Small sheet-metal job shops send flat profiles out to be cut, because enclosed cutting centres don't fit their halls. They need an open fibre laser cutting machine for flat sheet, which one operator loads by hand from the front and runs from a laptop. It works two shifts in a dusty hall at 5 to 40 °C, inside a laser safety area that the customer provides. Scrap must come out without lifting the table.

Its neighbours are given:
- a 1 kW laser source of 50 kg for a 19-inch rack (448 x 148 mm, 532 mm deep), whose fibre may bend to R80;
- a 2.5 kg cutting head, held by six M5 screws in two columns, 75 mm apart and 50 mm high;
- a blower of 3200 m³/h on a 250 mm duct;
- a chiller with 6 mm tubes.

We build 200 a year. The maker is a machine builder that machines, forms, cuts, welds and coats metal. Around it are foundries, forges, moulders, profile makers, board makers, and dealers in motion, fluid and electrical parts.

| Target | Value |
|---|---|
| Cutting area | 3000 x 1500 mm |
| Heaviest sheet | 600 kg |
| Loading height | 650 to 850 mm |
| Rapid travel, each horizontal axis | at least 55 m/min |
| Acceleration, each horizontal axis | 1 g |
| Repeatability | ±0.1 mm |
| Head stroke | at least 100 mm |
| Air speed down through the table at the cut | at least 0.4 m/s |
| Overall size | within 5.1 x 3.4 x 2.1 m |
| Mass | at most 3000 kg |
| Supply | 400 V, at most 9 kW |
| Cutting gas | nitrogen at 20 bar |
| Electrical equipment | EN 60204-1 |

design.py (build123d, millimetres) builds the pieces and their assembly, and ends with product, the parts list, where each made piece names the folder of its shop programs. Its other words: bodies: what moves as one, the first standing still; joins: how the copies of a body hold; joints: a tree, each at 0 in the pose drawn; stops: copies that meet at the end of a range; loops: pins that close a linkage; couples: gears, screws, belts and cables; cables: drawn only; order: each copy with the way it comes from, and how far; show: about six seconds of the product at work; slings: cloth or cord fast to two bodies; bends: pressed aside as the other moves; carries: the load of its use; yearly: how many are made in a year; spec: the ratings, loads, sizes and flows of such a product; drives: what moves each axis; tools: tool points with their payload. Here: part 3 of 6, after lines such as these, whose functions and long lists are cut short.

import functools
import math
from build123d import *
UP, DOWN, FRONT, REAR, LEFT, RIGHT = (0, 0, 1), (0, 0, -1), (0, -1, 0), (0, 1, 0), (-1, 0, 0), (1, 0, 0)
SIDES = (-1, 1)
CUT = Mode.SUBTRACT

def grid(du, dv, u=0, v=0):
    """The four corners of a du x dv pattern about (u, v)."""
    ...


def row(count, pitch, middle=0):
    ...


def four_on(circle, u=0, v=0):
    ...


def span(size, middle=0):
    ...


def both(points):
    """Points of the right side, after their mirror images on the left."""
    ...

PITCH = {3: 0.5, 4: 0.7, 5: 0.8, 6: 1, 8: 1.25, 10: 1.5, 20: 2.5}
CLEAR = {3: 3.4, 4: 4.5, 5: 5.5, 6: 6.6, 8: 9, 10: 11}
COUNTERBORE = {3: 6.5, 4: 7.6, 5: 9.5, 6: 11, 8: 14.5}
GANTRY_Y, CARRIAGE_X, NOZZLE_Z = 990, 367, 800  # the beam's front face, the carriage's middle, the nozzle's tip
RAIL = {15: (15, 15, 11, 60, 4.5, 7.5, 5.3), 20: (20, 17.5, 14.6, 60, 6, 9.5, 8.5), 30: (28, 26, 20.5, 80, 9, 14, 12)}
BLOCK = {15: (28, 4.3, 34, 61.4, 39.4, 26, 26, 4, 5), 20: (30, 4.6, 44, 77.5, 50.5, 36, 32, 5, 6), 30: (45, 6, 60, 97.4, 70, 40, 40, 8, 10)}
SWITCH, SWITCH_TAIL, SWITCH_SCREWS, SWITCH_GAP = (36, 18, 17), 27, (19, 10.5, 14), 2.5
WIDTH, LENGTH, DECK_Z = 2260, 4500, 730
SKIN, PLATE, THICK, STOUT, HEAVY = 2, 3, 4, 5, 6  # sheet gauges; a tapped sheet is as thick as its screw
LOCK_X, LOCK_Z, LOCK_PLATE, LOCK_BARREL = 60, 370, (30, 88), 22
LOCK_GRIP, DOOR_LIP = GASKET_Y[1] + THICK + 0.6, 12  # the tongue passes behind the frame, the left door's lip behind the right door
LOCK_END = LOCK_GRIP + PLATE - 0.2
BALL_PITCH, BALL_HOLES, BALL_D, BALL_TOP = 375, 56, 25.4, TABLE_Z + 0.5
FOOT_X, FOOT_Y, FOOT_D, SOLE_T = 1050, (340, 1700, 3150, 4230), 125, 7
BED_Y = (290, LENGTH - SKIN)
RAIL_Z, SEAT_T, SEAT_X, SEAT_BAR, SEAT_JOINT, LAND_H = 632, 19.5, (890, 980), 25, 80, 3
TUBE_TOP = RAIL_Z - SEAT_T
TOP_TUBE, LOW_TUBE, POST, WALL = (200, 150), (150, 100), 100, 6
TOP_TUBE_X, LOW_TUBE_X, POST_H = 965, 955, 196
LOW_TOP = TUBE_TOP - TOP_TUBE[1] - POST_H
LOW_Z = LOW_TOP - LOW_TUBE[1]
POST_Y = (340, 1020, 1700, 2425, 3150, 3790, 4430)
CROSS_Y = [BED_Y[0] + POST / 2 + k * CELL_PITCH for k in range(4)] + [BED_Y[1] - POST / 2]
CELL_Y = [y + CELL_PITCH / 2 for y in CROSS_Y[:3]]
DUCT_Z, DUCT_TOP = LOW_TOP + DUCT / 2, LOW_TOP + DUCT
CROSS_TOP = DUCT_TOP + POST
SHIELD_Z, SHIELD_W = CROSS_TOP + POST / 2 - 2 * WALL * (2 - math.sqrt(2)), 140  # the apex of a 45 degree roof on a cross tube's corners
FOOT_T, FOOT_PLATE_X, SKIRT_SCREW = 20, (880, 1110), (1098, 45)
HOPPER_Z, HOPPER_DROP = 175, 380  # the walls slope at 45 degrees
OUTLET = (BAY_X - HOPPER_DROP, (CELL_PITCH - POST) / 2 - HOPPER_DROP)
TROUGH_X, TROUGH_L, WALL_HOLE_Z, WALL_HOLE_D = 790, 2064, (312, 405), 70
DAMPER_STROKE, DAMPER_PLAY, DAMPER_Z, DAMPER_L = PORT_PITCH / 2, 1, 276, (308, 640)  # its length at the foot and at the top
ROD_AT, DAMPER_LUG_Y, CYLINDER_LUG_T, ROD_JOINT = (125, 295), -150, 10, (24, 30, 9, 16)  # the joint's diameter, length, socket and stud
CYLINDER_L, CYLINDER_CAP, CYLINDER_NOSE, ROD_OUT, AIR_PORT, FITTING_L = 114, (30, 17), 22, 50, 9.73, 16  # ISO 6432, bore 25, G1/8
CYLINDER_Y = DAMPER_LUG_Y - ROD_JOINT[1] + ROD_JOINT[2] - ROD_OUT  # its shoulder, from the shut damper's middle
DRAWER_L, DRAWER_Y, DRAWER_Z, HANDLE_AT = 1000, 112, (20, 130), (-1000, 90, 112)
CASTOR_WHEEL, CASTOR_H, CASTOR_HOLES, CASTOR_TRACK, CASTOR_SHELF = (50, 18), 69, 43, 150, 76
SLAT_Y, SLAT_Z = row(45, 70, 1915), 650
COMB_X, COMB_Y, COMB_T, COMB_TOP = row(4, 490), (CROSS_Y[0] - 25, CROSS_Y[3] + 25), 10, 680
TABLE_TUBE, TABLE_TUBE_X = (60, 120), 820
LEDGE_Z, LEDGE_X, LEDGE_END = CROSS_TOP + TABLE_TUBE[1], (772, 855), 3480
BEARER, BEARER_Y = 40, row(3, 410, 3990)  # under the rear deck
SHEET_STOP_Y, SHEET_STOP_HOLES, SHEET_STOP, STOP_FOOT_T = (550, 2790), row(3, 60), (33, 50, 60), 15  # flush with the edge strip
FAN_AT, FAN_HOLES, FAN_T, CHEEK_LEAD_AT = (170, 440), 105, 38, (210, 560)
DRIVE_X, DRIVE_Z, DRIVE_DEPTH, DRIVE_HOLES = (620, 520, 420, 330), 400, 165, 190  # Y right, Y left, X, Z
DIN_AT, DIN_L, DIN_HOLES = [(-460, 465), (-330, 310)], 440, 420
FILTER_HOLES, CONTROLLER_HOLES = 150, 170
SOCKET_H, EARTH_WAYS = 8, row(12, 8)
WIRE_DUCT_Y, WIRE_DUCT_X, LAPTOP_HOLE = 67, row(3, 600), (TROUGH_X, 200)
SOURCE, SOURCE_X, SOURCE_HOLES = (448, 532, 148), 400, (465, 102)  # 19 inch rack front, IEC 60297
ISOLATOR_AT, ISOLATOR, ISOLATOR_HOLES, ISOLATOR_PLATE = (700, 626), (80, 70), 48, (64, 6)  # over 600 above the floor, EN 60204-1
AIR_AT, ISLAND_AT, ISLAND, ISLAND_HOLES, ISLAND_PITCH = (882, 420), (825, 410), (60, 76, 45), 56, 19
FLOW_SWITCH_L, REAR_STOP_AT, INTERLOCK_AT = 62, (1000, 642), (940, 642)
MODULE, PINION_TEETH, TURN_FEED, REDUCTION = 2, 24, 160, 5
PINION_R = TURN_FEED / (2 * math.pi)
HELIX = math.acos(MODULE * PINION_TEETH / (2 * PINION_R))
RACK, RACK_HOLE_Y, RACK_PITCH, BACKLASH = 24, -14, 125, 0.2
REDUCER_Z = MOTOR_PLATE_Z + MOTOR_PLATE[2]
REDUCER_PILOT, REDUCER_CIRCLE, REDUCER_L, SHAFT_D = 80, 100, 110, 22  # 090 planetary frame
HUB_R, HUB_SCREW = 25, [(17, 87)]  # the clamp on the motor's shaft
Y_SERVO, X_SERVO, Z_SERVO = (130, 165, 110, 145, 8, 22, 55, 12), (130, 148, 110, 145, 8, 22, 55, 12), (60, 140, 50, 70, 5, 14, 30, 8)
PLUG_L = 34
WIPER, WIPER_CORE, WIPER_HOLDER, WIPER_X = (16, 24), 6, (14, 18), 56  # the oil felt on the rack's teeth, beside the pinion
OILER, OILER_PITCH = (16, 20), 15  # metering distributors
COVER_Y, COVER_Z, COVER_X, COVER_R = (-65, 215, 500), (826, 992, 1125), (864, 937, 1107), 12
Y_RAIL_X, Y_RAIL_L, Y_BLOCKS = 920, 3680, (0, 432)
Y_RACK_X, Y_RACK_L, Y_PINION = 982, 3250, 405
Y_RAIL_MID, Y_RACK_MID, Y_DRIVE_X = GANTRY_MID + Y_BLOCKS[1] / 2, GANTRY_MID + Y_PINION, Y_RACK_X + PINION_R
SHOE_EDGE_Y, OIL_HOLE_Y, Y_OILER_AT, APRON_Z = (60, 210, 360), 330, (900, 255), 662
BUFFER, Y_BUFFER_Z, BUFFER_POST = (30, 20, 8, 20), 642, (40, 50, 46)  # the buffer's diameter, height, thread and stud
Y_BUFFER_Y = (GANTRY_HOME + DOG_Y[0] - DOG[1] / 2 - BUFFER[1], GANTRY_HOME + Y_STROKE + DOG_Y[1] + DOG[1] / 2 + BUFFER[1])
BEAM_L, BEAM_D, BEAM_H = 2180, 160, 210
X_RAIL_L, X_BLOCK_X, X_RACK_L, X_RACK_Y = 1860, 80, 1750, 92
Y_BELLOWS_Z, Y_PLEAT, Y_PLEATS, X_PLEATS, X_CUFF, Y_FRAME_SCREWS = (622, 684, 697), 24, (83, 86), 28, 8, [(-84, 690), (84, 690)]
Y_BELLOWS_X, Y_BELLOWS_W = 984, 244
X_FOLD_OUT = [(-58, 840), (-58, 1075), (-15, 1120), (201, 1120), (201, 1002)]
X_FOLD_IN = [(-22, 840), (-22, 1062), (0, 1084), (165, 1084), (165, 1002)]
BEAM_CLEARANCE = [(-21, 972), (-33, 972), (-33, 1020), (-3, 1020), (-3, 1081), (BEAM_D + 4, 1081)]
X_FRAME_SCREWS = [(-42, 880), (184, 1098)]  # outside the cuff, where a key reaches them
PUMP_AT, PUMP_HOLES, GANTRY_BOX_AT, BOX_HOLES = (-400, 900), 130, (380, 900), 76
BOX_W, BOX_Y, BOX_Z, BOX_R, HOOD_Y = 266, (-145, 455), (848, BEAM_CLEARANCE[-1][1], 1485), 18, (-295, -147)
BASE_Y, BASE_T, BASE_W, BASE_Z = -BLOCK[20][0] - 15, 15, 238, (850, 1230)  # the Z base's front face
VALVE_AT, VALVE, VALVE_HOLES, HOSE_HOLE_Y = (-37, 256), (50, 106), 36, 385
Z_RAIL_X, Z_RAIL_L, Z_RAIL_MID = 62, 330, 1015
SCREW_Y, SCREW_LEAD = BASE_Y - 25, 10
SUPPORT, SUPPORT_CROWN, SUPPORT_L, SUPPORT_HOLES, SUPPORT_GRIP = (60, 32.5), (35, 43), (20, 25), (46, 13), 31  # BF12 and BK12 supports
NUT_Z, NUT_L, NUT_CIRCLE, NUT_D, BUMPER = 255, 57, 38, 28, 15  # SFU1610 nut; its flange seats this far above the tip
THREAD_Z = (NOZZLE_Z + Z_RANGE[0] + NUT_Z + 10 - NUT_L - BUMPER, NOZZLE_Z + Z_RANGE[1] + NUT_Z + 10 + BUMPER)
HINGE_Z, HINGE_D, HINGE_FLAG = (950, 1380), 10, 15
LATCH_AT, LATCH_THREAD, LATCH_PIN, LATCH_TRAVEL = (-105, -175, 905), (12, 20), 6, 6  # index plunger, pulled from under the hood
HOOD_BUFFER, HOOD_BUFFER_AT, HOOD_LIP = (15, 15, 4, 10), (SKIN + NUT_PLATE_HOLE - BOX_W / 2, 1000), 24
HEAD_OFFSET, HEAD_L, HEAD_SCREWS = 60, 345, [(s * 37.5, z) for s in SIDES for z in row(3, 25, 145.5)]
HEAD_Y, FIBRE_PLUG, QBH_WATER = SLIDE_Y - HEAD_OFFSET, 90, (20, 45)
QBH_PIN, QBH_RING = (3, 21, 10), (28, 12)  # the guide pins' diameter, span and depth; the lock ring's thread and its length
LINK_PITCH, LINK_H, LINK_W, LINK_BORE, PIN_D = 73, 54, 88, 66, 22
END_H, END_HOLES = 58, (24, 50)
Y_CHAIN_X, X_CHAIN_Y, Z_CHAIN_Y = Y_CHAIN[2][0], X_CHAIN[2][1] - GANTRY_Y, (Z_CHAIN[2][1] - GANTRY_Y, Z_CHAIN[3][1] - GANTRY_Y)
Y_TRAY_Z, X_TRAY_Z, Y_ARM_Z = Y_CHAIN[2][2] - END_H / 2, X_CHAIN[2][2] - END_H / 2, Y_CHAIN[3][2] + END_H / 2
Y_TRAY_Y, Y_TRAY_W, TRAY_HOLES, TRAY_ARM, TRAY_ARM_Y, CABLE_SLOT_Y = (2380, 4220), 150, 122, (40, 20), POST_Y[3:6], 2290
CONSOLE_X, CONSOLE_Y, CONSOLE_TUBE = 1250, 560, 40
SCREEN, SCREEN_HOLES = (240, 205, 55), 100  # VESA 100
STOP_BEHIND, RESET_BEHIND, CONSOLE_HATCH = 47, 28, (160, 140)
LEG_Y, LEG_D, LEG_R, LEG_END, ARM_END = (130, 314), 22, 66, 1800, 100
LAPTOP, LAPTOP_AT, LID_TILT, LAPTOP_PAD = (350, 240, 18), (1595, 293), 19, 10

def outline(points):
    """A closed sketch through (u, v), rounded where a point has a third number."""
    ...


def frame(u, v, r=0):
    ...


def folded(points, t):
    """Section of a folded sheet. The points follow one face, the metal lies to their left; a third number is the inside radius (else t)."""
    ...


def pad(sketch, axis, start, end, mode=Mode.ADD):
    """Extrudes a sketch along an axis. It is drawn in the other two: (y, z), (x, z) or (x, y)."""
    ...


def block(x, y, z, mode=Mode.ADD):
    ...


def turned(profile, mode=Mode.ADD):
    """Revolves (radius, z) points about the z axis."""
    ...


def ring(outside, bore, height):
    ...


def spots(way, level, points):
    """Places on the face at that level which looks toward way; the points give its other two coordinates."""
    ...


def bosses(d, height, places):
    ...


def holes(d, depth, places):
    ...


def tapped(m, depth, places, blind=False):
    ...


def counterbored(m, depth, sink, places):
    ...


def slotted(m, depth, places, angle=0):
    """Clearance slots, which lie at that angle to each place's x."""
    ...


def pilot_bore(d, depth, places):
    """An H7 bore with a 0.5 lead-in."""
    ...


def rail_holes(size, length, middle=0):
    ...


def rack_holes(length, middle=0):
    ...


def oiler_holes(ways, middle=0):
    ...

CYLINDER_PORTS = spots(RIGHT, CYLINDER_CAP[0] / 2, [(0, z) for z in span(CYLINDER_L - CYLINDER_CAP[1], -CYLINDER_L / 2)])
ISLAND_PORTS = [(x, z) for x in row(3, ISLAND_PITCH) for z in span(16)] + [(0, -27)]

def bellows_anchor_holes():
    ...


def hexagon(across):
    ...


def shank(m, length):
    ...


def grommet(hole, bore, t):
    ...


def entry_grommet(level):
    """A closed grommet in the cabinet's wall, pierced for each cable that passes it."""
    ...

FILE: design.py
def make_wall_grommet():
    return entry_grommet(WALL_HOLE_Z[0])


def make_mains_grommet():
    return entry_grommet(WALL_HOLE_Z[1])


def make_loom_grommet():
    return grommet(WALL_HOLE_D, WALL_HOLE_D - 6, SKIN)


def make_lead_grommet():
    return grommet(16, 11, THICK)


def make_hose_grommet():
    return grommet(16, 10, SKIN)


def make_blind_grommet():
    return grommet(16, 0, SKIN)


# Bought: guides and drives

def rail_section(size, play=0):
    width, height, waist = RAIL[size][:3]
    w, n = width / 2 + play, waist / 2 + play
    half = [(w, -play), (w, 0.45 * height), (n, 0.58 * height), (n, 0.68 * height), (w, 0.8 * height), (w, 0.95 * height + play), (w - 0.05 * height, height + play)]
    return outline(half + [(-y, z) for y, z in half[::-1]])


def profile_rail(size, length):
    _, height, _, _, hole, head, sink = RAIL[size]
    with BuildPart() as rail:
        pad(rail_section(size), "x", *span(length))
        with Locations(*[(x, 0, height) for x in rail_holes(size, length)]):
            CounterBoreHole(hole / 2, head / 2, sink, height)
    return rail.part


def rail_block(size):
    height, gap, width, length, steel, along, across, m, deep = BLOCK[size]
    with BuildPart() as part:
        block(span(steel), span(width), (gap, height))
        block(span(length), span(width - 1), (gap, height - 1.5))  # end caps with wipers
        pad(rail_section(size, 0.15), "x", *span(length), CUT)
        tapped(m, deep, spots(UP, height, grid(along, across)))
    return part.part


def make_y_rail():
    return profile_rail(30, Y_RAIL_L)


def make_x_rail():
    return profile_rail(20, X_RAIL_L)


def make_z_rail():
    return profile_rail(15, Z_RAIL_L)


def make_y_block():
    return rail_block(30)


def make_x_block():
    return rail_block(20)


def make_z_block():
    return rail_block(15)


def rack(length):
    """Helical rack along x; its pitch line is y = 0, with a gap at x = 0 half way up."""
    step, flank, lean = TURN_FEED / PINION_TEETH, math.tan(math.radians(20)) / math.cos(HELIX), math.tan(HELIX)
    root, count = 1.25 * MODULE, 2 * int(length / step / 2) + 5
    gap = [(-step / 4 - MODULE * flank, MODULE), (root * flank - step / 4, -root), (step / 4 - root * flank, -root), (step / 4 + MODULE * flank, MODULE)]
    teeth = [(x + u, v) for x in row(count, step, -lean * RACK / 2) for u, v in gap]
    with BuildPart() as bar:
        extrude(outline([(teeth[0][0], MODULE - RACK), *teeth, (teeth[-1][0], MODULE - RACK)]), amount=RACK / math.cos(HELIX), dir=(math.sin(HELIX), 0, math.cos(HELIX)))
        block(span(length), span(2 * RACK), (-1, RACK + 1), Mode.INTERSECT)
        with Locations(*[(x, RACK_HOLE_Y, RACK) for x in rack_holes(length)]):
            CounterBoreHole(CLEAR[6] / 2, COUNTERBORE[6] / 2, 7, RACK)
    return bar.part


def make_y_rack():  # sold in lengths that are butted with a gauge, and drawn as one
    return rack(Y_RACK_L)


def make_x_rack():
    return rack(X_RACK_L)


def make_pinion():
    pressure = math.atan(math.tan(math.radians(20)) / math.cos(HELIX))
    base, width = PINION_R * math.cos(pressure), 25
    twist = math.tan(HELIX) / PINION_R

    def flank(tooth, side, r):
        a = math.acos(min(base / r, 1))
        half = math.pi / (2 * PINION_TEETH) - BACKLASH / (2 * PINION_R) + math.tan(pressure) - pressure - math.tan(a) + a
        angle = 2 * math.pi * tooth / PINION_TEETH + side * half - twist * (RACK / 2 - 1)
        return r * math.cos(angle), r * math.sin(angle)
    radii = (PINION_R - 1.25 * MODULE, PINION_R, PINION_R + MODULE)
    with BuildPart() as pinion:
        with BuildSketch(Plane.XY.offset(1), mode=Mode.PRIVATE) as teeth:
            with BuildLine():
                for k in range(PINION_TEETH):
                    ThreePointArc(*[flank(k, -1, r) for r in radii])
                    Line(flank(k, -1, radii[2]), flank(k, 1, radii[2]))
                    ThreePointArc(*[flank(k, 1, r) for r in radii[::-1]])
                    Line(flank(k, 1, radii[0]), flank(k + 1, -1, radii[0]))
            make_face()
        add(Solid.extrude_linear_with_rotation(teeth.sketch.face(), (0, 0, 1), (0, 0, width), math.degrees(twist * width)))
        bosses(40, REDUCER_Z - 21 - width, [Pos(0, 0, 1 + width)])
        pilot_bore(SHAFT_D + 0.02, 38, [Pos(0, 0, REDUCER_Z - 20)])
        block((0, 13.8), span(6.02), (REDUCER_Z - 58, REDUCER_Z), CUT)  # DIN 6885 keyway
        counterbored(8, 20, 11, spots(DOWN, 1, [(0, 0)]))
    return pinion.part


def make_pinion_key():
    with BuildPart() as key:
        with BuildSketch(Plane.YZ):
            SlotOverall(28, 6, rotation=90)
        extrude(amount=6)
    return key.part


def make_reducer_housing():
    with BuildPart() as housing:
        turned([(0, -18), (REDUCER_PILOT / 2 - 1, -18), (REDUCER_PILOT / 2 - 0.015, -17), (REDUCER_PILOT / 2 - 0.015, 0), (44, 0), (44, 95), (0, 95)])
        pad(frame(span(90), span(90), 8), "z", 0, 12)
        pad(frame(span(Y_SERVO[0]), span(Y_SERVO[0]), 12), "z", 95, REDUCER_L)
        turned([(0, -18), (17.55, -18), (17.55, 15.9), (36, 15.9), (36, 48.1), (HUB_R + 0.05, 48.1), (HUB_R + 0.05, 103),
                (Y_SERVO[2] / 2, 103), (Y_SERVO[2] / 2, REDUCER_L), (0, REDUCER_L)], CUT)
        holes(10, 44, spots(REAR, 44, HUB_SCREW))
        tapped(6, 12, spots(DOWN, 0, four_on(REDUCER_CIRCLE)))
        tapped(8, 15, spots(UP, REDUCER_L, four_on(Y_SERVO[3])))
    return housing.part


def make_reducer_output():
    with BuildPart() as shaft:  # shaft and planet carrier
        turned([(0, -56), (10, -56), (SHAFT_D / 2, -55), (SHAFT_D / 2, -20), (17.5, -20), (17.5, 16), (34, 16), (34, 48), (8, 48), (8, 28), (0, 28)])
        add(Pos(7.5, 0, -38) * make_pinion_key(), mode=CUT)
        tapped(8, 19, spots(DOWN, -56, [(0, 0)]))
    return shaft.part


def make_reducer_input():
    with BuildPart() as hub:  # sun wheel and clamping hub
        turned([(0, 29), (7.5, 29), (7.5, 49), (HUB_R, 49), (HUB_R, 98), (SHAFT_D / 2 + 0.5, 98), (SHAFT_D / 2, 97.5), (SHAFT_D / 2, 54), (0, 54)])
        block((0, HUB_R), span(1.5), (54, 98), CUT)
        counterbored(5, HUB_R, HUB_R - 6, spots(REAR, HUB_R, HUB_SCREW))
        tapped(5, HUB_R, spots(REAR, 0, HUB_SCREW))
    return hub.part


def servo_sockets(servo):
    """Power and encoder sockets, keyed, M16 x 1."""
    return spots(RIGHT, servo[0] / 2, [(0, servo[1] - 70), (0, servo[1] - 20)])


def servo_stator(servo):
    size, length, pilot, circle, m, shaft, _, flange = servo
    with BuildPart() as motor:
        pad(frame(span(size), span(size), size / 12), "z", 0, length)
        for x, y in four_on(circle + 3 * m):
            pad(frame(span(4.4 * m, x), span(4.4 * m, y), m), "z", flange, length, CUT)  # room for the screws' key
        turned([(0.51 * size, length - 38), (size, length - 38), (size, length), (0.51 * size, length)], CUT)  # encoder cap
        turned([(0, -3), (pilot / 2 - 0.5, -3), (pilot / 2 - 0.015, -2.5), (pilot / 2 - 0.015, 0), (0, 0)])
        holes(CLEAR[m], flange, spots(DOWN, 0, four_on(circle)))
        r = shaft / 2 + 0.05
        turned([(0, -3), (r, -3), (r, 19.9), (size / 4 + 0.5, 19.9), (size / 4 + 0.5, length - 54.9), (r, length - 54.9), (r, length - 14), (0, length - 14)], CUT)
        bosses(16, 10, servo_sockets(servo))
    return motor.part


def servo_rotor(servo):
    size, length, _, _, _, shaft, out, _ = servo
    with BuildPart() as rotor:
        turned(shank(shaft, out)[:3] + [(shaft / 2, 20), (size / 4, 20), (size / 4, length - 55), (shaft / 2, length - 55), (shaft / 2, length - 15), (0, length - 15)])
    return rotor.part


def make_y_motor():
    return servo_stator(Y_SERVO)


def make_x_motor():
    return servo_stator(X_SERVO)


def make_z_motor():
    return servo_stator(Z_SERVO)


def make_y_rotor():
    return servo_rotor(Y_SERVO)


def make_x_rotor():
    return servo_rotor(X_SERVO)


def make_z_rotor():
    return servo_rotor(Z_SERVO)


def make_motor_plug():
    with BuildPart() as plug:
        turned([(8, 1), (11.5, 1), (11.5, 13), (10, 13), (10, 26), (7, PLUG_L), (0, PLUG_L), (0, 10), (8, 10)])
    return plug.part


def make_ball_screw():
    """z = 0 is the shoulder at the fixed bearing."""
    low, seat = THREAD_Z[0] - THREAD_Z[1], 10.01 / 2  # the floating bearing is pressed on
    with BuildPart() as screw:
        turned([(0, low - 14), (4.5, low - 14), (seat, low - 13.5), (seat, low), (8, low), (8, 0), (6, 0), (6, 39), (5, 39), (5, 53.5), (4.5, 54), (0, 54)])
    return screw.part


def make_ball_nut():
    with BuildPart() as part:
        turned([(8, 10 - NUT_L), (13.5, 10 - NUT_L), (NUT_D / 2 - 0.01, 10.5 - NUT_L), (NUT_D / 2 - 0.01, 0), (24, 0), (24, 10), (8, 10)])
        block(span(48), span(40), span(2 * NUT_L), Mode.INTERSECT)
        holes(CLEAR[5], 10, spots(UP, 10, four_on(NUT_CIRCLE) + [(x, 0) for x in span(NUT_CIRCLE)]))
    return part.part


def screw_support(bore, length, rows):
    back = BASE_Y - SCREW_Y
    with BuildPart() as support:
        for width, height in (SUPPORT, SUPPORT_CROWN):
            pad(frame(span(width), (back - height, back), 1), "z", *span(length))
        holes(bore + 6.1, length, [Pos(0, 0, length / 2)])
        holes(bore + 12.1, 12.1, [Pos(0, 0, 6.05)])  # outer races
        with Locations(*spots(FRONT, back - SUPPORT[1], [(x, z) for x in span(SUPPORT_HOLES[0]) for z in row(rows, SUPPORT_HOLES[1])])):
            CounterBoreHole(CLEAR[6] / 2, 5.4, SUPPORT[1] - SUPPORT_GRIP, SUPPORT[1])
    return support.part


def support_race(bore, length):
    r, z = bore / 2, length / 2
    with BuildPart() as race:
        turned([(r, -z), (r + 3, -z), (r + 3, -6), (r + 6, -6), (r + 6, 6), (r + 3, 6), (r + 3, z), (r, z)])
    return race.part


def make_fixed_support():
    with BuildPart() as support:
        add(screw_support(12, SUPPORT_L[1], 2))
        holes(24, 1, [Pos(0, 0, SUPPORT_L[1] / 2)])  # clear of the lock nut
    return support.part


def make_floating_support():
    return screw_support(10, SUPPORT_L[0], 1)


def make_fixed_race():
    return support_race(12, SUPPORT_L[1])


def make_floating_race():
    return support_race(10, SUPPORT_L[0])


def make_coupling():
    with BuildPart() as coupling:
        turned([(5, 0), (16, 0), (16, 15), (13, 15), (13, 23), (16, 23), (16, 38), (7, 38), (7, 19), (5, 19)])
        for z in ((0, 12), (26, 38)):
            block((0, 16), span(1.2), z, CUT)  # clamping slits
    return coupling.part


def buffer(d, height, m, stud):
    with BuildPart() as part:
        turned(shank(m, stud) + [(d / 2, 0), (d / 2, height, 1.5), (0, height)])
    return part.part


def make_axis_buffer():
    return buffer(*BUFFER)


def make_hood_buffer():
    return buffer(*HOOD_BUFFER)


def make_limit_switch():
    """Its eye looks up the z axis."""
    (length, width, height), (behind, apart, grip) = SWITCH, SWITCH_SCREWS
    with BuildPart() as switch:
        pad(frame((-SWITCH_TAIL, length - SWITCH_TAIL), span(width), 1.5), "z", 0, grip)
        pad(frame(span(width), span(width), 1.5), "z", grip, height)
        holes(CLEAR[3], grip, spots(UP, grip, [(-behind, y) for y in span(apart)]))
    return switch.part


# Bought: bellows and cable chains

def bellows(plane, crest, valley, end_frame, m, screws, length, pleats, cuff=0):  # without the stiffeners that ride on rail and beam
    """Pleated cloth along the plane's normal, between two steel end frames. With cuffs it starts and ends in a valley."""
    half = (length - 2 * (SKIN + cuff)) / (2 * pleats)
    depth = math.dist(crest[0], valley[0])
    cloth = 0.4 * math.hypot(depth, half) / half / depth

    def fold(a, b):
        return outline([(p[0] + (q[0] - p[0]) * f, p[1] + (q[1] - p[1]) * f) for f, way in ((a, 1), (b, -1)) for p, q in list(zip(crest, valley))[::way]])
    folds = (fold(0.02, 0.02 + cloth), fold(1 - cloth, 1))
    stations = [(SKIN + cuff + k * half, folds[(k + bool(cuff)) % 2]) for k in range(2 * pleats + 1)]
    if cuff:
        stations = [(SKIN, folds[1]), *stations, (length - SKIN, folds[1])]
    with BuildPart() as part:
        loft([plane.offset(along) * section for along, section in stations], ruled=True, clean=False)
        for start in (0, length - SKIN):
            with BuildSketch(plane.offset(start)):
                add(outline(end_frame))
                with Locations(*screws):
                    Circle(CLEAR[m] / 2, mode=CUT)
            extrude(amount=SKIN, dir=plane.z_dir, clean=False)
    return part.part


def y_bellows(length, pleats):
    x, (low, top, flange) = Y_BELLOWS_W / 2, Y_BELLOWS_Z
    crest, valley, rim, opening = ([(-a, low), (-a, z), (a, z), (a, low)] for a, z in ((x, top), (x - Y_PLEAT, top - Y_PLEAT), (x, flange), (Y_PLEAT - x, APRON_Z)))
    return bellows(Plane.XZ, crest, valley, rim + opening, 5, Y_FRAME_SCREWS, length, pleats)


def x_bellows(length):
    opening = [(BEAM_CLEARANCE[-1][0], X_FOLD_IN[4][1]), *BEAM_CLEARANCE[::-1], (BEAM_CLEARANCE[0][0], X_FOLD_IN[0][1])]
    return bellows(Plane.YZ, X_FOLD_OUT, X_FOLD_IN, X_FOLD_OUT + opening, 4, X_FRAME_SCREWS, length, X_PLEATS, X_CUFF)


def make_pleated_bellows_front():
    return y_bellows(GANTRY_Y + COVER_Y[0] - BED_Y[0], Y_PLEATS[0])


def make_pleated_bellows_rear():
    return y_bellows(BED_Y[1] - GANTRY_Y - COVER_Y[2], Y_PLEATS[1])


def make_pleated_bellows_left():
    return x_bellows(BEAM_L / 2 + CARRIAGE_X - BOX_W / 2)


def make_pleated_bellows_right():
    return x_bellows(BEAM_L / 2 - CARRIAGE_X - BOX_W / 2)


def chain_link(outer=True, inner=True):
    """From its pivot at x = 0 to the next; the chain bends toward +z. An end bracket has the cheeks of one pivot only."""
    r, middle, lap = LINK_H / 2, LINK_PITCH / 2, (LINK_W + LINK_BORE) / 4
    reach = LINK_PITCH - r - 0.5
    with BuildPart() as link:
        for wanted, pivot, flat, y in ((outer, 0, reach / 2, (lap + 0.2, LINK_W / 2)), (inner, LINK_PITCH, LINK_PITCH - reach / 2, (LINK_BORE / 2, lap - 0.2))):
            if wanted:
                with BuildSketch(Plane.XZ.offset(y[0])):
                    with Locations((flat, 0)):
                        Rectangle(reach, LINK_H)
                    with Locations((pivot, 0)):
                        Circle(r)
                        Circle(PIN_D / 2 + (0.15 if pivot else 0), mode=CUT)
                extrude(amount=y[1] - y[0])
        block(span(10, middle), (-LINK_W / 2, -LINK_BORE / 2), span(LINK_H))
        mirror(about=Plane.XZ)
        for way, length in ((UP, 57), (DOWN, 70)):
            s = way[2]
            block(span(10, middle), span(LINK_BORE), (s * (r - 4), s * r))
            if outer and inner:
                block(span(length, middle), span(LINK_BORE - 1), (s * (r - 4), s * r))
            else:
                block(span(44, middle), span(LINK_BORE - 1), (s * (r - 4), s * END_H / 2))
                tapped(5, 6, spots(way, s * END_H / 2, grid(*END_HOLES, middle)))
    return link.part


def make_chain_link():
    return chain_link()


def make_chain_start():
    return chain_link(outer=False)


def make_chain_end():
    return chain_link(inner=False)


def make_chain_pivots():
    with BuildPart() as pins:
        bosses(PIN_D, (LINK_W - LINK_BORE) / 2 + 1, spots(REAR, LINK_BORE / 2, [(0, 0)]) + spots(FRONT, -LINK_BORE / 2, [(0, 0)]))
    return pins.part


# Bought: laser, gas, water, oil

def make_cutting_head():
    """Origin at the nozzle's tip."""
    def section(w):
        return outline([(-w, 32), (-w, 10 - w), (10 - w, -w), (w - 10, -w), (w, 10 - w), (w, 32)])
    with BuildPart() as head:
        turned([(0, 11), (13, 11), (13, 15), (21, 15), (21, 28), (20, 28), (27, 51), (0, 51)])  # ceramic ring, lock ring, sensor cone
        pad(section(32), "z", 51, 205)  # window and focus units
        pad(section(28), "z", 205, 255)  # collimator
        turned([(0, 255), (22.5, 255), (22.5, 318), (17.5, 318), (17.5, 331), (QBH_RING[0] / 2, 331), (QBH_RING[0] / 2, HEAD_L), (0, HEAD_L)])  # QBH socket
        block(span(64), (32, 48), (114, 177))
        pad(frame(span(90), (114, 177), 4), "y", 48, HEAD_OFFSET)
        with Locations(*spots(FRONT, 48, HEAD_SCREWS)):
            CounterBoreHole(2.75, 4.5, 7, 12)
        pad(frame(span(42), (116, 190), 3), "y", -37, -32)
        bosses(40, 2, spots(FRONT, -37, [(0, 155)]))  # focus dial
        block(span(42), (-35, -32), (90, 108))  # window drawer
        bosses(11, 8, spots(FRONT, -35, [(x, 99) for x in span(28)]))
        block((32, 57), span(30), (81, 104))  # height amplifier
        block((-50, -32), span(36), (62, 80))  # gas tee with its two check valves
        bosses(12, 15, spots(UP, 255, [(x, 24) for x in span(42)]))  # water
        turned([(0, 11), (5.5, 11), (5.5, 18), (14, 90), (0, 90)], CUT)  # gas room under the window
        holes(16, 40, [Pos(0, 0, HEAD_L)])
        block(span(QBH_PIN[1] + 1), span(QBH_PIN[0] + 0.1), (HEAD_L - QBH_PIN[2] - QBH_PIN[0], HEAD_L), CUT)
    return head.part


def make_nozzle():
    with BuildPart() as nozzle:
        turned([(0.75, 0), (2.5, 0), (14, 8), (14, 11), (5.5, 11), (5.5, 16), (4, 16), (0.75, 2)])
    return nozzle.part


def make_fibre_plug():
    with BuildPart() as plug:
        turned([(0, -38), (7, -38), (8, -37), (8, 0), (13, 0), (13, PLATE), (11, PLATE), (11, 60), (6, FIBRE_PLUG), (0, FIBRE_PLUG)])
        bosses(10, 16, spots(REAR, 9, [(0, QBH_WATER[0])]) + spots(FRONT, -9, [(0, QBH_WATER[1])]))  # water in and out
        bosses(*QBH_PIN[:2], spots(RIGHT, -QBH_PIN[1] / 2, [(0, -QBH_PIN[2])]))
    return plug.part


def make_fibre_lock_ring():
    d, length = QBH_RING
    with BuildPart() as lock:
        turned([(d / 2, -length), (17.5, -length), (17.5, 2 * PLATE, 2), (11.2, 2 * PLATE), (11.2, PLATE), (d / 2, PLATE)])
    return lock.part

def make_laser_source():
    width, depth, height = SOURCE
    with BuildPart() as source:
        block(span(width), (-depth, 0), span(height))
        pad(frame(span(483), span(height), 3), "y", 0, PLATE)
        holes(CLEAR[6], PLATE, spots(REAR, PLATE, grid(*SOURCE_HOLES)))
        for x in span(400):
            pad(folded([(PLATE, -50), (38, -50, 4), (38, 50, 4), (PLATE, 50)], 8), "x", *span(10, x))  # handles
        bosses(24, 16, spots(REAR, PLATE, [(x, 25) for x in row(3, 50, -90)]))  # key, start and stop
        bosses(18, 25, spots(REAR, PLATE, [(x, -30) for x in span(50, 110)]))  # water, 12 mm tube
    return source.part


def make_gas_valve():
    with BuildPart() as valve:
        pad(frame(span(34), span(34), 3), "z", -60, 0)
        bosses(16, 16, [Pos()])
        bosses(28, 34, spots(REAR, 17, [(0, -30)]))  # coil
        holes(6, 20, [Pos(0, 0, 16)])
    return valve.part


def make_water_union():
    with BuildPart() as union:
        pad(hexagon(20), "z", -6, 0)
        bosses(16, 34, [Pos(0, 0, -18)])
        holes(6.1, 34, [Pos(0, 0, 16)])
    return union.part


def make_flow_switch():
    with BuildPart() as switch:
        pad(hexagon(24), "z", 12 - FLOW_SWITCH_L, 0)
        bosses(16, FLOW_SWITCH_L + 16, [Pos(0, 0, -FLOW_SWITCH_L)])
        block(span(12), (-20, -10), (-42, -12))  # reed contact
        holes(6.1, FLOW_SWITCH_L + 16, [Pos(0, 0, 16)])
    return switch.part


def make_interlock_socket():  # its pins are left out
    with BuildPart() as socket:
        pad(hexagon(20), "z", -6, 0)
        bosses(16, 34, [Pos(0, 0, -18)])
        holes(12, 10, [Pos(0, 0, 16)])
    return socket.part


def make_valve_island():
    width, height, depth = ISLAND
    with BuildPart() as island:
        pad(frame(span(width), span(height), 2), "y", -18, 0)
        for x in row(3, ISLAND_PITCH):
            block(span(ISLAND_PITCH - 1, x), (8 - depth, -18), (-18, height / 2))
        bosses(12, depth - 18, spots(FRONT, -18, ISLAND_PORTS))
        tapped(4, 10, spots(REAR, 0, [(0, z) for z in span(ISLAND_HOLES)]))
    return island.part


def make_damper_cylinder():
    """z = 0 is the shoulder behind its nose."""
    r, cap, end = CYLINDER_CAP[0] / 2, CYLINDER_CAP[1], -CYLINDER_L
    with BuildPart() as cylinder:
        turned([(0, end), (r, end), (r, end + cap), (13.25, end + cap), (13.25, -cap), (r, -cap), (r, 0), (CYLINDER_NOSE / 2, 0), (CYLINDER_NOSE / 2, 21),
                (CYLINDER_NOSE / 2 - 1, 22), (5.1, 22), (5.1, -cap), (12.5, -cap), (12.5, end + cap), (0, end + cap)])
        pad(outline([(-12, end), (-12, end - 24, 11), (12, end - 24, 11), (12, end)]), "y", *span(16))  # rear eye
        holes(8, 16, spots(REAR, 8, [(0, end - 12)]))
        holes(AIR_PORT, 5, CYLINDER_PORTS)
    return cylinder.part


def make_damper_rod():
    low, high = CYLINDER_CAP[1] - CYLINDER_L + 0.1, -CYLINDER_CAP[1] - DAMPER_STROKE - 0.1
    with BuildPart() as rod:
        turned([(0, low), (12.4, low), (12.4, high), (5, high), (5, ROD_OUT - 0.75), (4.25, ROD_OUT), (0, ROD_OUT)])
    return rod.part


def make_rod_joint():  # its ball, which keeps side loads off the rod, is drawn fixed
    d, length, socket, stud = ROD_JOINT
    with BuildPart() as part:
        turned(shank(10, stud) + [(d / 2, 0), (d / 2, length - socket), (0, length - socket)])
        pad(hexagon(17), "z", length - socket, length)
        tapped(10, socket + 3, [Pos(0, 0, length)])
    return part.part


def make_air_fitting():
    with BuildPart() as fitting:
        turned(shank(AIR_PORT, 4) + [(6, 0), (6, FITTING_L), (0, FITTING_L)])
        pad(hexagon(13), "z", 0, 6)
        holes(6.1, FITTING_L + 4, [Pos(0, 0, FITTING_L)])
    return fitting.part


def make_pressure_valve():
    width, height = VALVE
    with BuildPart() as valve:
        pad(frame(span(width), span(width), 4), "z", 0, 36)
        pad(frame(span(width - 6), span(width - 6), 4), "z", 36, 44)
        pad(frame(span(width), span(width), 4), "z", 44, height)
        bosses(14, 14, [Pos(0, 0, height)] + spots(REAR, width / 2, [(0, 20)]) + spots(FRONT, -width / 2, [(0, 20)]))
        tapped(4, 10, spots(DOWN, 0, [(x, 0) for x in span(VALVE_HOLES)]))
    return valve.part


def cased(width, height, depth, pitch, m):
    """A unit that stands on a wall at y = 0 with an ear above and below."""
    with BuildPart() as unit:
        pad(frame(span(width), span(height), 3), "y", -depth, 0)
        pad(frame(span(width - 8), span(pitch + 12), 3), "y", -SKIN, 0)
        holes(CLEAR[m], SKIN, spots(REAR, 0, [(0, z) for z in span(pitch)]))
    return unit.part


def make_oil_pump():
    with BuildPart() as pump:
        add(Rot(0, 90, 0) * cased(50, 110, 90, PUMP_HOLES, 4))
        pad(frame(span(100), (-86, -6), 12), "z", -85, -25)  # tank
    return pump.part


def oiler(ways):
    """A bar along x with its inlet at the +x end and a metered outlet for each way."""
    width, height = OILER
    with BuildPart() as bar:
        pad(frame(span((ways + 2) * OILER_PITCH), span(width), 1), "z", 0, height)
        bosses(9, 10, spots(UP, height, [(x, 0) for x in row(ways, OILER_PITCH)]))
        holes(CLEAR[4], height, spots(UP, height, [(x, 0) for x in oiler_holes(ways)]))
    return bar.part


def make_y_oiler():
    return oiler(3)


def make_x_oiler():
    return oiler(5)


def make_wiper_holder():
    across, height = WIPER_HOLDER
    with BuildPart() as holder:
        turned(shank(8, 10) + [(0, 0)])
        pad(hexagon(across), "z", 0, height)
        bosses(WIPER_CORE, WIPER[1], [Pos(0, 0, height)])  # the feed tube, flanged over the felt
        bosses(WIPER_CORE + 4, 1, [Pos(0, 0, height + WIPER[1])])
    return holder.part


def make_wiper_felt():
    return ring(WIPER[0], WIPER_CORE, WIPER[1])


def make_sensor_box():
    with BuildPart() as box:
        add(Rot(0, 90, 0) * cased(30, 62, 18, BOX_HOLES, 4))
        bosses(9, 6, spots(FRONT, -18, [(x, 0) for x in row(4, 15)]))  # M8 sockets
    return box.part


# Bought: electrics. Levers of breakers and the fan's rotor are drawn in one with their cases

def servo_drive(width):
    with BuildPart() as drive:
        add(cased(width, 170, DRIVE_DEPTH - 8, DRIVE_HOLES, 5))
        for x, z in grid(width / 2, 70):
            block(span(14, x), (-DRIVE_DEPTH, 8 - DRIVE_DEPTH), span(56, z))  # plugs: motor, supply, encoder, bus
        with Locations(*[(width / 2, y, 0) for y in row(7, 12, -60)]):
            Box(24, 6, 170, mode=CUT)  # heat sink
    return drive.part


def make_axis_drive():
    return servo_drive(80)


def make_z_drive():
    return servo_drive(50)


def make_mains_filter():
    return cased(60, 130, 70, FILTER_HOLES, 4)


def make_motion_controller():
    with BuildPart() as unit:
        add(cased(120, 150, 42, CONTROLLER_HOLES, 4))
        for x, z in grid(60, 70):
            block(span(16, x), (-50, -42), span(50, z))
    return unit.part


def make_din_rail():  # EN 60715, 35 x 7.5
    with BuildPart() as rail:
        pad(folded([(-6.5, -17.5), (-6.5, -13.5), (0, -13.5), (0, 13.5), (-6.5, 13.5), (-6.5, 17.5)], 1), "x", *span(DIN_L))
        holes(CLEAR[4], 1, spots(REAR, 0, [(x, 0) for x in span(DIN_HOLES)]))
    return rail.part


def din_unit(width, lever):
    with BuildPart() as unit:
        block(span(width), (-55, -3), span(84))
        block(span(width), (-75, -55), span(45))
        if lever:
            block(span(width - 6), (-85, -75), (2, 10))
        block(span(width), (-7.5, -6.5), span(35), CUT)  # the foot that clips over the rail
        block(span(width), (-6.5, -3), span(34), CUT)
    return unit.part


def make_main_breaker():
    return din_unit(72, True)


def make_drive_breaker():
    return din_unit(72, True)


def make_laser_breaker():
    return din_unit(36, True)


def make_control_breaker():
    return din_unit(36, True)


def make_z_breaker():
    return din_unit(36, True)


def make_power_supply():
    return din_unit(105, False)


def make_laptop_supply():
    return din_unit(52.5, False)


def terminal_block(ways):
    width = ways[-1] - ways[0] + 8
    with BuildPart() as terminals:
        add(din_unit(width, False))
        block(span(width), (-75, -55), span(45), CUT)
        holes(5.5, 8, spots(FRONT, -55, [(x, z) for x in ways for z in span(30)]))  # clamping screws
    return terminals.part


def make_earth_terminals():
    return terminal_block(EARTH_WAYS)


def make_drive_terminals():
    return terminal_block(row(9, 8))


def make_contactor():
    return din_unit(45, False)


def make_safety_relay():
    return din_unit(45, False)


def make_wire_duct():
    with BuildPart() as duct:
        block(span(1400), span(60), (0, 36))
        block(span(1400), span(56), (SKIN, 36), CUT)
        with Locations(*[(x, 0, 26) for x in row(34, 40)]):
            Box(8, 60, 24, mode=CUT)
        slotted(4, SKIN, spots(UP, SKIN, [(x, 0) for x in WIRE_DUCT_X]))  # its base is sold with a row of slots, of which those in use are drawn
    return duct.part


def make_cabinet_fan():
    with BuildPart() as fan:
        pad(frame(span(120), span(120), 6), "z", 0, FAN_T)
        holes(115, FAN_T, [Pos(0, 0, FAN_T)])
        bosses(64, 36, [Pos()])
        with PolarLocations(45, 3):
            Box(30, 6, 5, align=(Align.CENTER, Align.CENTER, Align.MIN))
        with Locations((0, 0, 21)), PolarLocations(41, 5):
            Box(26, 32, 1.5, rotation=(40, 0, 0))
        holes(4.3, FAN_T, spots(UP, FAN_T, grid(FAN_HOLES, FAN_HOLES)))
    return fan.part


def make_dust_filter():  # its mat lies behind the snap-on grille
    with BuildPart() as part:
        pad(frame(span(120), span(120), 6), "z", 0, PLATE)
        bosses(119, 12, [Pos()])
        for x in row(14, 8):
            block(span(6, x), span(2 * math.sqrt(57 ** 2 - (abs(x) + 3) ** 2)), (0, 12), CUT)
        holes(CLEAR[4], PLATE, spots(DOWN, 0, grid(FAN_HOLES, FAN_HOLES)))
    return part.part


def make_isolator_box():
    """z = 0 is the panel's outer face."""
    size, depth = ISOLATOR
    with BuildPart() as box:
        pad(frame(span(size), span(size), 6), "z", -SKIN - depth, -SKIN)
        holes(8, 10, [Pos(0, 0, -SKIN)])
        tapped(4, 12, spots(UP, -SKIN, grid(ISOLATOR_HOLES, ISOLATOR_HOLES)))
    return box.part


def make_isolator_plate():
    size, t = ISOLATOR_PLATE
    with BuildPart() as plate:
        pad(frame(span(size), span(size), 3), "z", 0, t)
        holes(8, t, [Pos(0, 0, t)])
        holes(CLEAR[4], t, spots(UP, t, grid(ISOLATOR_HOLES, ISOLATOR_HOLES)))
    return plate.part


def make_isolator_knob():
    t = ISOLATOR_PLATE[1] + 0.1
    with BuildPart() as knob:
        turned([(0, -10), (3.9, -10), (3.9, t), (19, t), (19, t + 4), (0, t + 4)])
        pad(frame(span(10), span(44), 4), "z", t + 4, t + 26)
        holes(7, 10, spots(RIGHT, 5, [(12, t + 14)]))  # padlock
    return knob.part


def make_mains_gland():
    with BuildPart() as gland:
        pad(hexagon(38), "z", 0, 7)
        turned([(0, -12), (16, -12), (16, 7), (18, 7), (18, 30, 6), (0, 30)])
        holes(16.5, 42, [Pos(0, 0, 30)])
    return gland.part


def make_earth_lug():
    with BuildPart() as lug:
        bosses(13, 1, [Pos()])
        block((0, 14), span(6), (0, 1))
        block((12, 24), span(6), (0, 6))
        holes(6.4, 1, [Pos(0, 0, 1)])
    return lug.part


# Bought: outside. The balls, the buttons' heads and the laptop's lid are drawn fixed

def make_levelling_foot():
    r = FOOT_D / 2
    with BuildPart() as foot:
        turned([(0, SOLE_T), (r, SOLE_T), (r, 16, 3), (20, 30), (10, 30), (10, 189), (9, 190), (0, 190)])
        pad(hexagon(24), "z", 50, 66)
    return foot.part


def make_foot_sole():
    return ring(FOOT_D, 40, SOLE_T)


def make_castor_bracket():
    axle = CASTOR_WHEEL[0] / 2 - CASTOR_H
    with BuildPart() as bracket:
        pad(frame(span(60), span(60), 5), "z", -SKIN, 0)
        holes(6.4, SKIN, spots(UP, 0, grid(CASTOR_HOLES, CASTOR_HOLES)))
        for way in (FRONT, REAR):
            pad(outline([(-17, -SKIN), (-7, axle - 8, 6), (7, axle - 8, 6), (17, -SKIN)]), "y", 11 * way[1], 13 * way[1])
            bosses(10, 3, spots(way, 13 * way[1], [(0, axle)]))
        bosses(6, 22, spots(REAR, -11, [(0, axle)]))
    return bracket.part


def make_castor_wheel():
    r, tread = (size / 2 for size in CASTOR_WHEEL)
    half = [(3.1, 10.8), (6.9, 10.8), (6.9, 3.6), (18.5, 3.6), (18.5, tread), (r, tread, 4)]
    with BuildPart() as wheel:
        revolve(Pos(0, 0, r - CASTOR_H) * outline(half + [(x, -y, *more) for x, y, *more in half[::-1]]), Axis((0, 0, r - CASTOR_H), REAR))
    return wheel.part


def make_round_plug():
    bore = LEG_D / 2 - PLATE
    barbs = [p for z in (-12, -8, -4) for p in ((bore - 1.2, z), (bore, z + 1.5), (bore, z + 3), (bore - 1.2, z + 3))]  # drawn as fitted; free, they are 1 larger
    with BuildPart() as plug:
        turned([(0, -12), *barbs, (bore - 1.2, 0), (LEG_D / 2, 0), (LEG_D / 2, 4, 2), (0, 4)])
    return plug.part


def make_square_plug():
    inside = span(CONSOLE_TUBE - 2 * PLATE)
    with BuildPart() as plug:
        pad(frame(inside, inside, PLATE), "z", -12, 0)
        pad(frame(span(CONSOLE_TUBE), span(CONSOLE_TUBE), 2 * PLATE), "z", 0, 4)
        chamfer(plug.edges().group_by(Axis.Z)[0], 1)
    return plug.part


def make_ball_unit():
    with BuildPart() as unit:
        pad(outline([(-42, 0, 7), (0, -28, 20), (42, 0, 7), (0, 28, 20)]), "z", 0, PLATE)
        turned([(0, 0), (21, 0), (21, 11), (20, 11), (20, 24, 10), (0, 24)])
        with Locations((0, 0, BALL_TOP - DECK_Z - BALL_D / 2)):
            Sphere(BALL_D / 2)
        holes(CLEAR[5], PLATE, spots(DOWN, 0, [(x, 0) for x in span(BALL_HOLES)]))
    return unit.part


def make_lock_body():
    """z = 0 is the door's face."""
    with BuildPart() as lock:
        pad(frame(span(LOCK_PLATE[0]), span(LOCK_PLATE[1]), 4), "z", 0, 3)
        bosses(LOCK_BARREL, LOCK_GRIP - 0.1, spots(DOWN, 0, [(0, 0)]))
        holes(12.1, LOCK_GRIP + 3, [Pos(0, 0, 3)])
    return lock.part


def make_lock_handle():
    with BuildPart() as handle:
        pad(frame(span(18), span(72), 3), "z", 3.1, 8)
        bosses(12, LOCK_GRIP + 3.1, spots(DOWN, 3.1, [(0, 0)]))
        block(span(8), span(8), (-LOCK_END, -LOCK_GRIP))
        tapped(5, 10, spots(DOWN, -LOCK_END, [(0, 0)]))
    return handle.part


def make_lock_tongue():  # its bent flank draws the doors into their gasket
    with BuildPart() as tongue:
        pad(frame((-36, 10), span(18), 4), "z", -LOCK_GRIP - PLATE, -LOCK_GRIP)
        pad(folded([(22, -LOCK_GRIP - 6), (10, -LOCK_GRIP), (-9, -LOCK_GRIP)], PLATE), "x", -46, -18)
        block(span(8.1), span(8.1), (-LOCK_GRIP - PLATE, -LOCK_GRIP), CUT)
    return tongue.part


def make_latch_body():
    with BuildPart() as body:
        turned(shank(*LATCH_THREAD) + [(0, 0)])
        pad(hexagon(14), "z", 0, 7)
        holes(LATCH_PIN + 0.06, LATCH_THREAD[1] + 7, [Pos(0, 0, 7)])
    return body.part


def make_latch_plunger():
    with BuildPart() as plunger:
        turned(shank(LATCH_PIN, LATCH_THREAD[1] + LATCH_TRAVEL)[:3] + [(LATCH_PIN / 2, 7.3), (7.5, 7.3), (7.5, 15), (12.5, 21), (12.5, 31.3, 6), (0, 31.3)])
    return plunger.part


def make_hinge_pin_half():
    with BuildPart() as half:
        turned([(0, -25), (HINGE_D / 2, -25, 3), (HINGE_D / 2, 0), (3, 0), (3, 18, 1), (0, 18)])
        block((-HINGE_D / 2, -3.2), (0, HINGE_FLAG), (-21, -1))
    return half.part


def make_hinge_cap_half():
    with BuildPart() as half:
        turned([(3.05, 0), (HINGE_D / 2, 0), (HINGE_D / 2, 25, 3), (0, 25), (0, 19), (3.05, 19)])
        block((-HINGE_D / 2, -3.2), (-HINGE_FLAG, 0), (1, 21))
    return half.part


def make_height_controller():
    width, height, depth = SCREEN
    with BuildPart() as unit:
        pad(frame(span(width), span(height), 8), "z", 0, depth)
        pad(frame(span(206), span(160), 4), "z", depth, depth + 3)  # bezel
        block((-92, 25), (-25, 70), (depth + 1, depth + 3), CUT)  # display
        with Locations(*[(x, y, depth + 3) for x in row(3, 21, 66) for y in row(6, 24)], *[(x, y, depth + 3) for x in row(5, 24, -34) for y in (-42, -64)]):
            Box(16, 16, 2)  # keys
        tapped(4, 8, spots(DOWN, 0, grid(SCREEN_HOLES, SCREEN_HOLES)))
    return unit.part


def make_stop_button():
    with BuildPart() as button:
        turned([(0, -STOP_BEHIND), (10, -STOP_BEHIND), (10, -13), (11, -13), (11, 0), (14.75, 0), (14.75, 11), (9, 11), (9, 20), (20, 20), (20, 39, 9), (0, 39)])
    return button.part


def make_reset_button():
    with BuildPart() as button:
        turned([(0, -RESET_BEHIND), (7, -RESET_BEHIND), (7, -12), (8, -12), (8, 0), (11, 0), (11, 2), (7, 2), (7, 4, 1), (0, 4)])
    return button.part


def make_laptop_pad():
    with BuildPart() as part:
        pad(frame(span(LAPTOP[0] + 16), (-LAPTOP[1] - 8, 8), 12), "z", 0, LAPTOP_PAD)
    return part.part


def make_laptop_base():
    width, depth, height = LAPTOP
    with BuildPart() as base:
        pad(frame(span(width), (-depth, 0), 8), "z", 0, height)
        block(span(300), (-140, -25), (height - 1.5, height), CUT)
        with Locations((0, -82.5, height - 1.5)), GridLocations(21, 22, 14, 5):
            Box(18, 19, 2.4)  # keys
        block(span(100), (-220, -158), (height - 0.6, height), CUT)  # touch pad
    return base.part


def make_laptop_lid():
    width, depth, _ = LAPTOP
    with BuildPart() as lid:
        pad(frame(span(width), (0, depth + 5), 8), "y", 0, 9)
        block(span(width - 30), (0, 1), (22, depth - 10), CUT)
    return lid.part


# The list of pieces: what each is, and the body and place of its copies

PIECES, PLACES, SCREWS = {}, {}, {}
GANTRY, CARRIAGE, SLIDE = Pos(0, GANTRY_Y), Pos(CARRIAGE_X, GANTRY_Y), Pos(CARRIAGE_X, GANTRY_Y, NOZZLE_Z)
FRAMES = {"gantry": GANTRY, "carriage": CARRIAGE, "hood": CARRIAGE, "hood latch": CARRIAGE, "Z screw": CARRIAGE, "slide": SLIDE}
STEEL, S355, SHEET, ALUMINIUM = "mild steel S235", "structural steel S355", "steel DC01", "aluminium 6061-T6"
WHITE, BLACK, BLUE, GREY, GREEN = "#eef0f3 paint", "#1c1c20 paint", "#1558d6 paint", "#47484f paint", "#37a012 plastic"


def on(body, places):
    return [(body, FRAMES.get(body, Pos()) * p) for p in (places if isinstance(places, list) else [places])]


def bed(places):
    return on("bed", places)


def made(name, material, finish, places, folder=None):
    PIECES[name], PLACES[name] = {"folder": folder or name.lower().replace(" ", "_"), "material": material, "finish": finish}, places


def bought(name, what, material, finish, grams, places, threads=None):
    PIECES[name], PLACES[name] = {"bought": what, "material": material, "finish": finish, "grams": grams, **({"threads": threads} if threads else {})}, places


def standard(name, what, places, **finish):
    PIECES[name], PLACES[name] = {"bought": what, **finish}, places


def cap_screws(name, m, length, places, **finish):
    standard(name, f"ISO4762 M{m}x{length}", places, **finish)
    SCREWS[name] = (m, length)


def button_screws(name, m, length, places, **finish):
    standard(name, f"ISO7380 M{m}x{length}", places, **finish)
    SCREWS[name] = (m, length)


def xyz(place):
    return [round(v, 4) for v in (place.position if isinstance(place, Location) else place)]


def thread(m, depth, places, male=False, pitch=None):
    return [{"male": male, "d": m, "pitch": pitch or PITCH[m], "from": xyz(p), "to": xyz(p * Pos(0, 0, -depth))} for p in places]


def at(points, turn=Rot()):
    return [Pos(*p) * turn for p in points]


def opposed(x, points, facing=1):
    """Places on the two faces at -x and +x, which look outward (facing 1) or inward (-1)."""
    return [p for s in SIDES for p in spots((s * facing, 0, 0), s * x, points)]


HANDS = {-1: "Left", 1: "Right"}

# Bellows
for name, what, grams, places in (
        ("front", "244 x 62, 212 to 3320 long, front", 2400, bed(at(both([(Y_BELLOWS_X, GANTRY_Y + COVER_Y[0])])))),
        ("rear", "244 x 62, 220 to 3440 long, rear", 2400, bed(at(both([(Y_BELLOWS_X, BED_Y[1])])))),
        ("left", "259 x 280, 90 to 1810 long, left", 1500, on("gantry", Pos(-BEAM_L / 2, 0))),
        ("right", "259 x 280, 90 to 1810 long, right", 1500, on("gantry", Pos(CARRIAGE_X + BOX_W / 2, 0)))):
    bought(f"Pleated bellows {name}", f"flame-resistant way cover {what}", "fabric", "black fabric", grams, places)
button_screws("Y bellows screw", 5, 12, bed(spots(REAR, BED_Y[0] + SKIN, bellows_anchor_holes()) + spots(REAR, LENGTH, bellows_anchor_holes()))
              + on("gantry", spots(FRONT, COVER_Y[0] - SKIN, bellows_anchor_holes()) + spots(REAR, COVER_Y[2] + SKIN, bellows_anchor_holes())))
standard("Bellows nut", "ISO7040 M5", bed(spots(FRONT, BED_Y[1] - SKIN, bellows_anchor_holes())))
button_screws("Beam bellows screw", 4, 6, on("gantry", opposed(BEAM_L / 2 - SKIN, X_FRAME_SCREWS, -1)))
button_screws("Box bellows screw", 4, 8, on("carriage", opposed(BOX_W / 2 + SKIN, X_FRAME_SCREWS)))

# Welded bed
for s, hand in HANDS.items():
    made(f"{hand} top tube", STEEL, BLACK, bed(Pos(s * TOP_TUBE_X, 0, TUBE_TOP)))
    for end in ("front", "rear"):
        made(f"{hand} {end} rail seat", STEEL, "bright steel", bed(Pos(s * Y_RAIL_X, Y_RAIL_MID, RAIL_Z)))
made("Bottom tube", STEEL, BLACK, bed(at(both([(LOW_TUBE_X, BED_Y[0], LOW_TOP - POST / 2)]))))
made("Bed post", STEEL, BLACK, bed(at(both([(LOW_TUBE_X, y, LOW_TOP) for y in POST_Y]))))
for level, z in (("Lower", LOW_TOP), ("Upper", CROSS_TOP)):
    made(f"{level} cross tube", STEEL, BLACK, bed([Pos(0, y, z - POST / 2) for y in CROSS_Y[:4]]))
    made(f"{level} rear tube", STEEL, BLACK, bed(Pos(0, CROSS_Y[4], z - POST / 2)))
FEET = both([(FOOT_X, y) for y in FOOT_Y])
made("Foot plate", STEEL, BLACK, bed([Pos(x, y, LOW_Z) * Rot(0, 0, 180 * (x < 0)) for x, y in FEET]))
BUFFER_POSTS = [Pos(s * Y_DRIVE_X, y, TUBE_TOP) * Rot(0, 0, turn) for s in SIDES for y, turn in zip(Y_BUFFER_Y, (0, 180))]
made("Buffer post", STEEL, BLACK, bed(BUFFER_POSTS))
made("Fume duct", STEEL, BLACK, bed(Pos(0, 0, DUCT_Z)))
for name, turns, reach in (("Slotted hopper end", [180], OUTLET[1]), ("Hopper end", [0], OUTLET[1]), ("Hopper patch", [180, 0], OUTLET[1]), ("Hopper side", [90, -90], OUTLET[0])):
    made(name, STEEL, BLACK, bed([Pos(0, y, HOPPER_Z) * Rot(0, 0, turn) * Pos(0, reach) * Rot(45, 0, 0) for y in CELL_Y for turn in turns]))
made("Cable trough", SHEET, BLACK, bed([Pos(TROUGH_X, y, LOW_TOP) for y in span(TROUGH_L + 2, BED_Y[1] - TROUGH_L - 2)]))
made("Source shelf", STEEL, BLACK, bed(Pos(SOURCE_X, CROSS_Y[4], LOW_TOP)))
made("Tray arm", STEEL, BLACK, bed([Pos(Y_CHAIN_X, y, Y_TRAY_Z - SKIN) for y in TRAY_ARM_Y]))
made("Y chain tray", SHEET, BLACK, bed(Pos(Y_CHAIN_X, 0, Y_TRAY_Z)))
button_screws("Tray screw", 6, 12, bed(spots(UP, Y_TRAY_Z, [(x, y) for x in span(TRAY_HOLES, Y_CHAIN_X) for y in TRAY_ARM_Y])))
FOOT = "steel machine foot M20 x 160, base 125 with rubber sole, 2000 kg"
bought("Foot sole", FOOT, "rubber", "#b5673a plastic", 95, bed(at(FEET)))
bought("Levelling foot", FOOT, "steel", "zinc steel", 1800, bed(at(FEET)), thread(20, 122, [Pos(0, 0, 190)], True))
standard("Foot nut", "ISO4032 M20", bed(spots(DOWN, LOW_Z - FOOT_T, FEET)))

DAMPERS = {f"damper {k + 1}": Pos(0, y - DAMPER_STROKE / 2) for k, y in enumerate(CELL_Y)}


def on_rods(y, fixed=False, turn=Rot(-90, 0, 0)):
    """Places on the axes of the three cylinders, which move with their dampers or are fixed."""
    return [("bed" if fixed else body, p * Pos(ROD_AT[0], y, ROD_AT[1]) * turn) for body, p in DAMPERS.items()]


made("Damper", STEEL, BLACK, list(DAMPERS.items()))
made("Damper lug", STEEL, BLACK, on_rods(DAMPER_LUG_Y))
made("Cylinder lug", STEEL, BLACK, on_rods(CYLINDER_Y, True))
CYLINDER = "round air cylinder 25 x 50, magnetic piston, 295 N at 6 bar"
bought("Damper cylinder", CYLINDER, "aluminium", "aluminium", 189, on_rods(CYLINDER_Y, True),
       thread(CYLINDER_NOSE, -22, [Pos()], True, 1.5) + thread(AIR_PORT, 5, CYLINDER_PORTS, pitch=0.907))
bought("Damper rod", CYLINDER, "stainless steel", "chrome", 106, on_rods(CYLINDER_Y), thread(10, 22, [Pos(0, 0, ROD_OUT)], True, 1.25))
bought("Cylinder nut", "nose nut M22 x 1.5", "steel", "zinc steel", 10, on_rods(CYLINDER_Y + CYLINDER_LUG_T, True), thread(CYLINDER_NOSE, -5, [Pos()], pitch=1.5))
bought("Air fitting", "push-in fitting G1/8 for 6 mm tube, with throttle", "brass", "nickel", 9, bed([p * port for _, p in on_rods(CYLINDER_Y) for port in CYLINDER_PORTS]),
       thread(AIR_PORT, 4, [Pos()], True, 0.907))
bought("Rod joint", "floating rod joint M10 x 1.25", "steel", "zinc steel", 90, on_rods(DAMPER_LUG_Y, turn=Rot(90, 0, 0)),
       thread(10, ROD_JOINT[3], [Pos()], True, 1.25) + thread(10, ROD_JOINT[2] + 3, [Pos(0, 0, ROD_JOINT[1])], pitch=1.25))
standard("Rod nut", "ISO4035 M10x1.25", on_rods(DAMPER_LUG_Y + HEAVY))

# Scrap drawers
made("Drawer runner", STEEL, BLACK, bed([Pos(0, y) * Rot(0, 0, turn) for y in CELL_Y for turn in (180, 0)]))
made("Drawer stop", STEEL, BLACK, bed([Pos(DRAWER_L / 2, y) for y in CELL_Y]))
made("Drawer lintel", STEEL, BLACK, bed([Pos(-DRAWER_L / 2 - HEAVY, y) for y in CELL_Y]))
DRAWERS = {f"drawer {k + 1}": Pos(0, y) for k, y in enumerate(CELL_Y)}
made("Scrap drawer", SHEET, BLACK, list(DRAWERS.items()))
made("Drawer end", STEEL, BLACK, [(body, p * Pos(x, 0)) for body, p in DRAWERS.items() for x in span(DRAWER_L - HEAVY)])
made("Drawer handle", S355, BLACK, [(body, p * Pos(0, 0, HANDLE_AT[2])) for body, p in DRAWERS.items()])
made("Castor shelf", STEEL, BLACK, [(body, p * Rot(0, 0, turn) * Pos(DRAWER_L / 2, 0, CASTOR_H)) for body, p in DRAWERS.items() for turn in (180, 0)])
CASTOR = "fixed castor, rubber 50 x 18, plate 60 x 60, 40 kg"
CASTORS = [(body, p * Pos(CASTOR_SHELF / 2, y)) for body, p in PLACES["Castor shelf"] for y in span(CASTOR_TRACK)]
bought("Castor bracket", CASTOR, "steel", "zinc steel", 101, CASTORS)
bought("Castor wheel", CASTOR, "rubber", "black rubber", 36, [(f"castor {k + 1}", p) for k, (_, p) in enumerate(CASTORS)])
button_screws("Castor screw", 6, 8, [(body, p * hole) for body, p in CASTORS for hole in spots(DOWN, -SKIN, grid(CASTOR_HOLES, CASTOR_HOLES))])

# Slat table
made("Table tube", STEEL, BLACK, bed(at(both([(TABLE_TUBE_X, 0, LEDGE_Z)]))))
made("Deck bearer", STEEL, BLACK, bed([Pos(0, y, LEDGE_Z - BEARER / 2) for y in BEARER_Y]))
made("Slat comb", STEEL, BLACK, bed([Pos(x, 0, CROSS_TOP) for x in COMB_X]))
made("Burn shield", STEEL, "grey steel", bed([Pos(x, y, SHIELD_Z - SHIELD_W / 2) for y in CROSS_Y[1:3] for x in row(3, COMB_X[1] - COMB_X[0])]))
made("Rear baffle", STEEL, BLACK, bed(Pos(0, CROSS_Y[3], SHIELD_Z) * Rot(45, 0, 0)))
made("Slat", STEEL, "grey steel", bed([Pos(0, y, SLAT_Z) for y in SLAT_Y]))
made("Edge strip", STEEL, GREY, bed([Pos(s * TABLE_TUBE_X, 0, LEDGE_Z + PLATE / 2) * Rot(0, 180 * (s < 0), 0) for s in SIDES]))
made("Stop foot", STEEL, GREY, bed([Pos(-TABLE_TUBE_X, y, LEDGE_Z + PLATE) for y in SHEET_STOP_Y]))
made("Sheet stop", STEEL, GREY, bed([Pos(-LEDGE_X[0], y, LEDGE_Z + PLATE + STOP_FOOT_T) for y in SHEET_STOP_Y]))
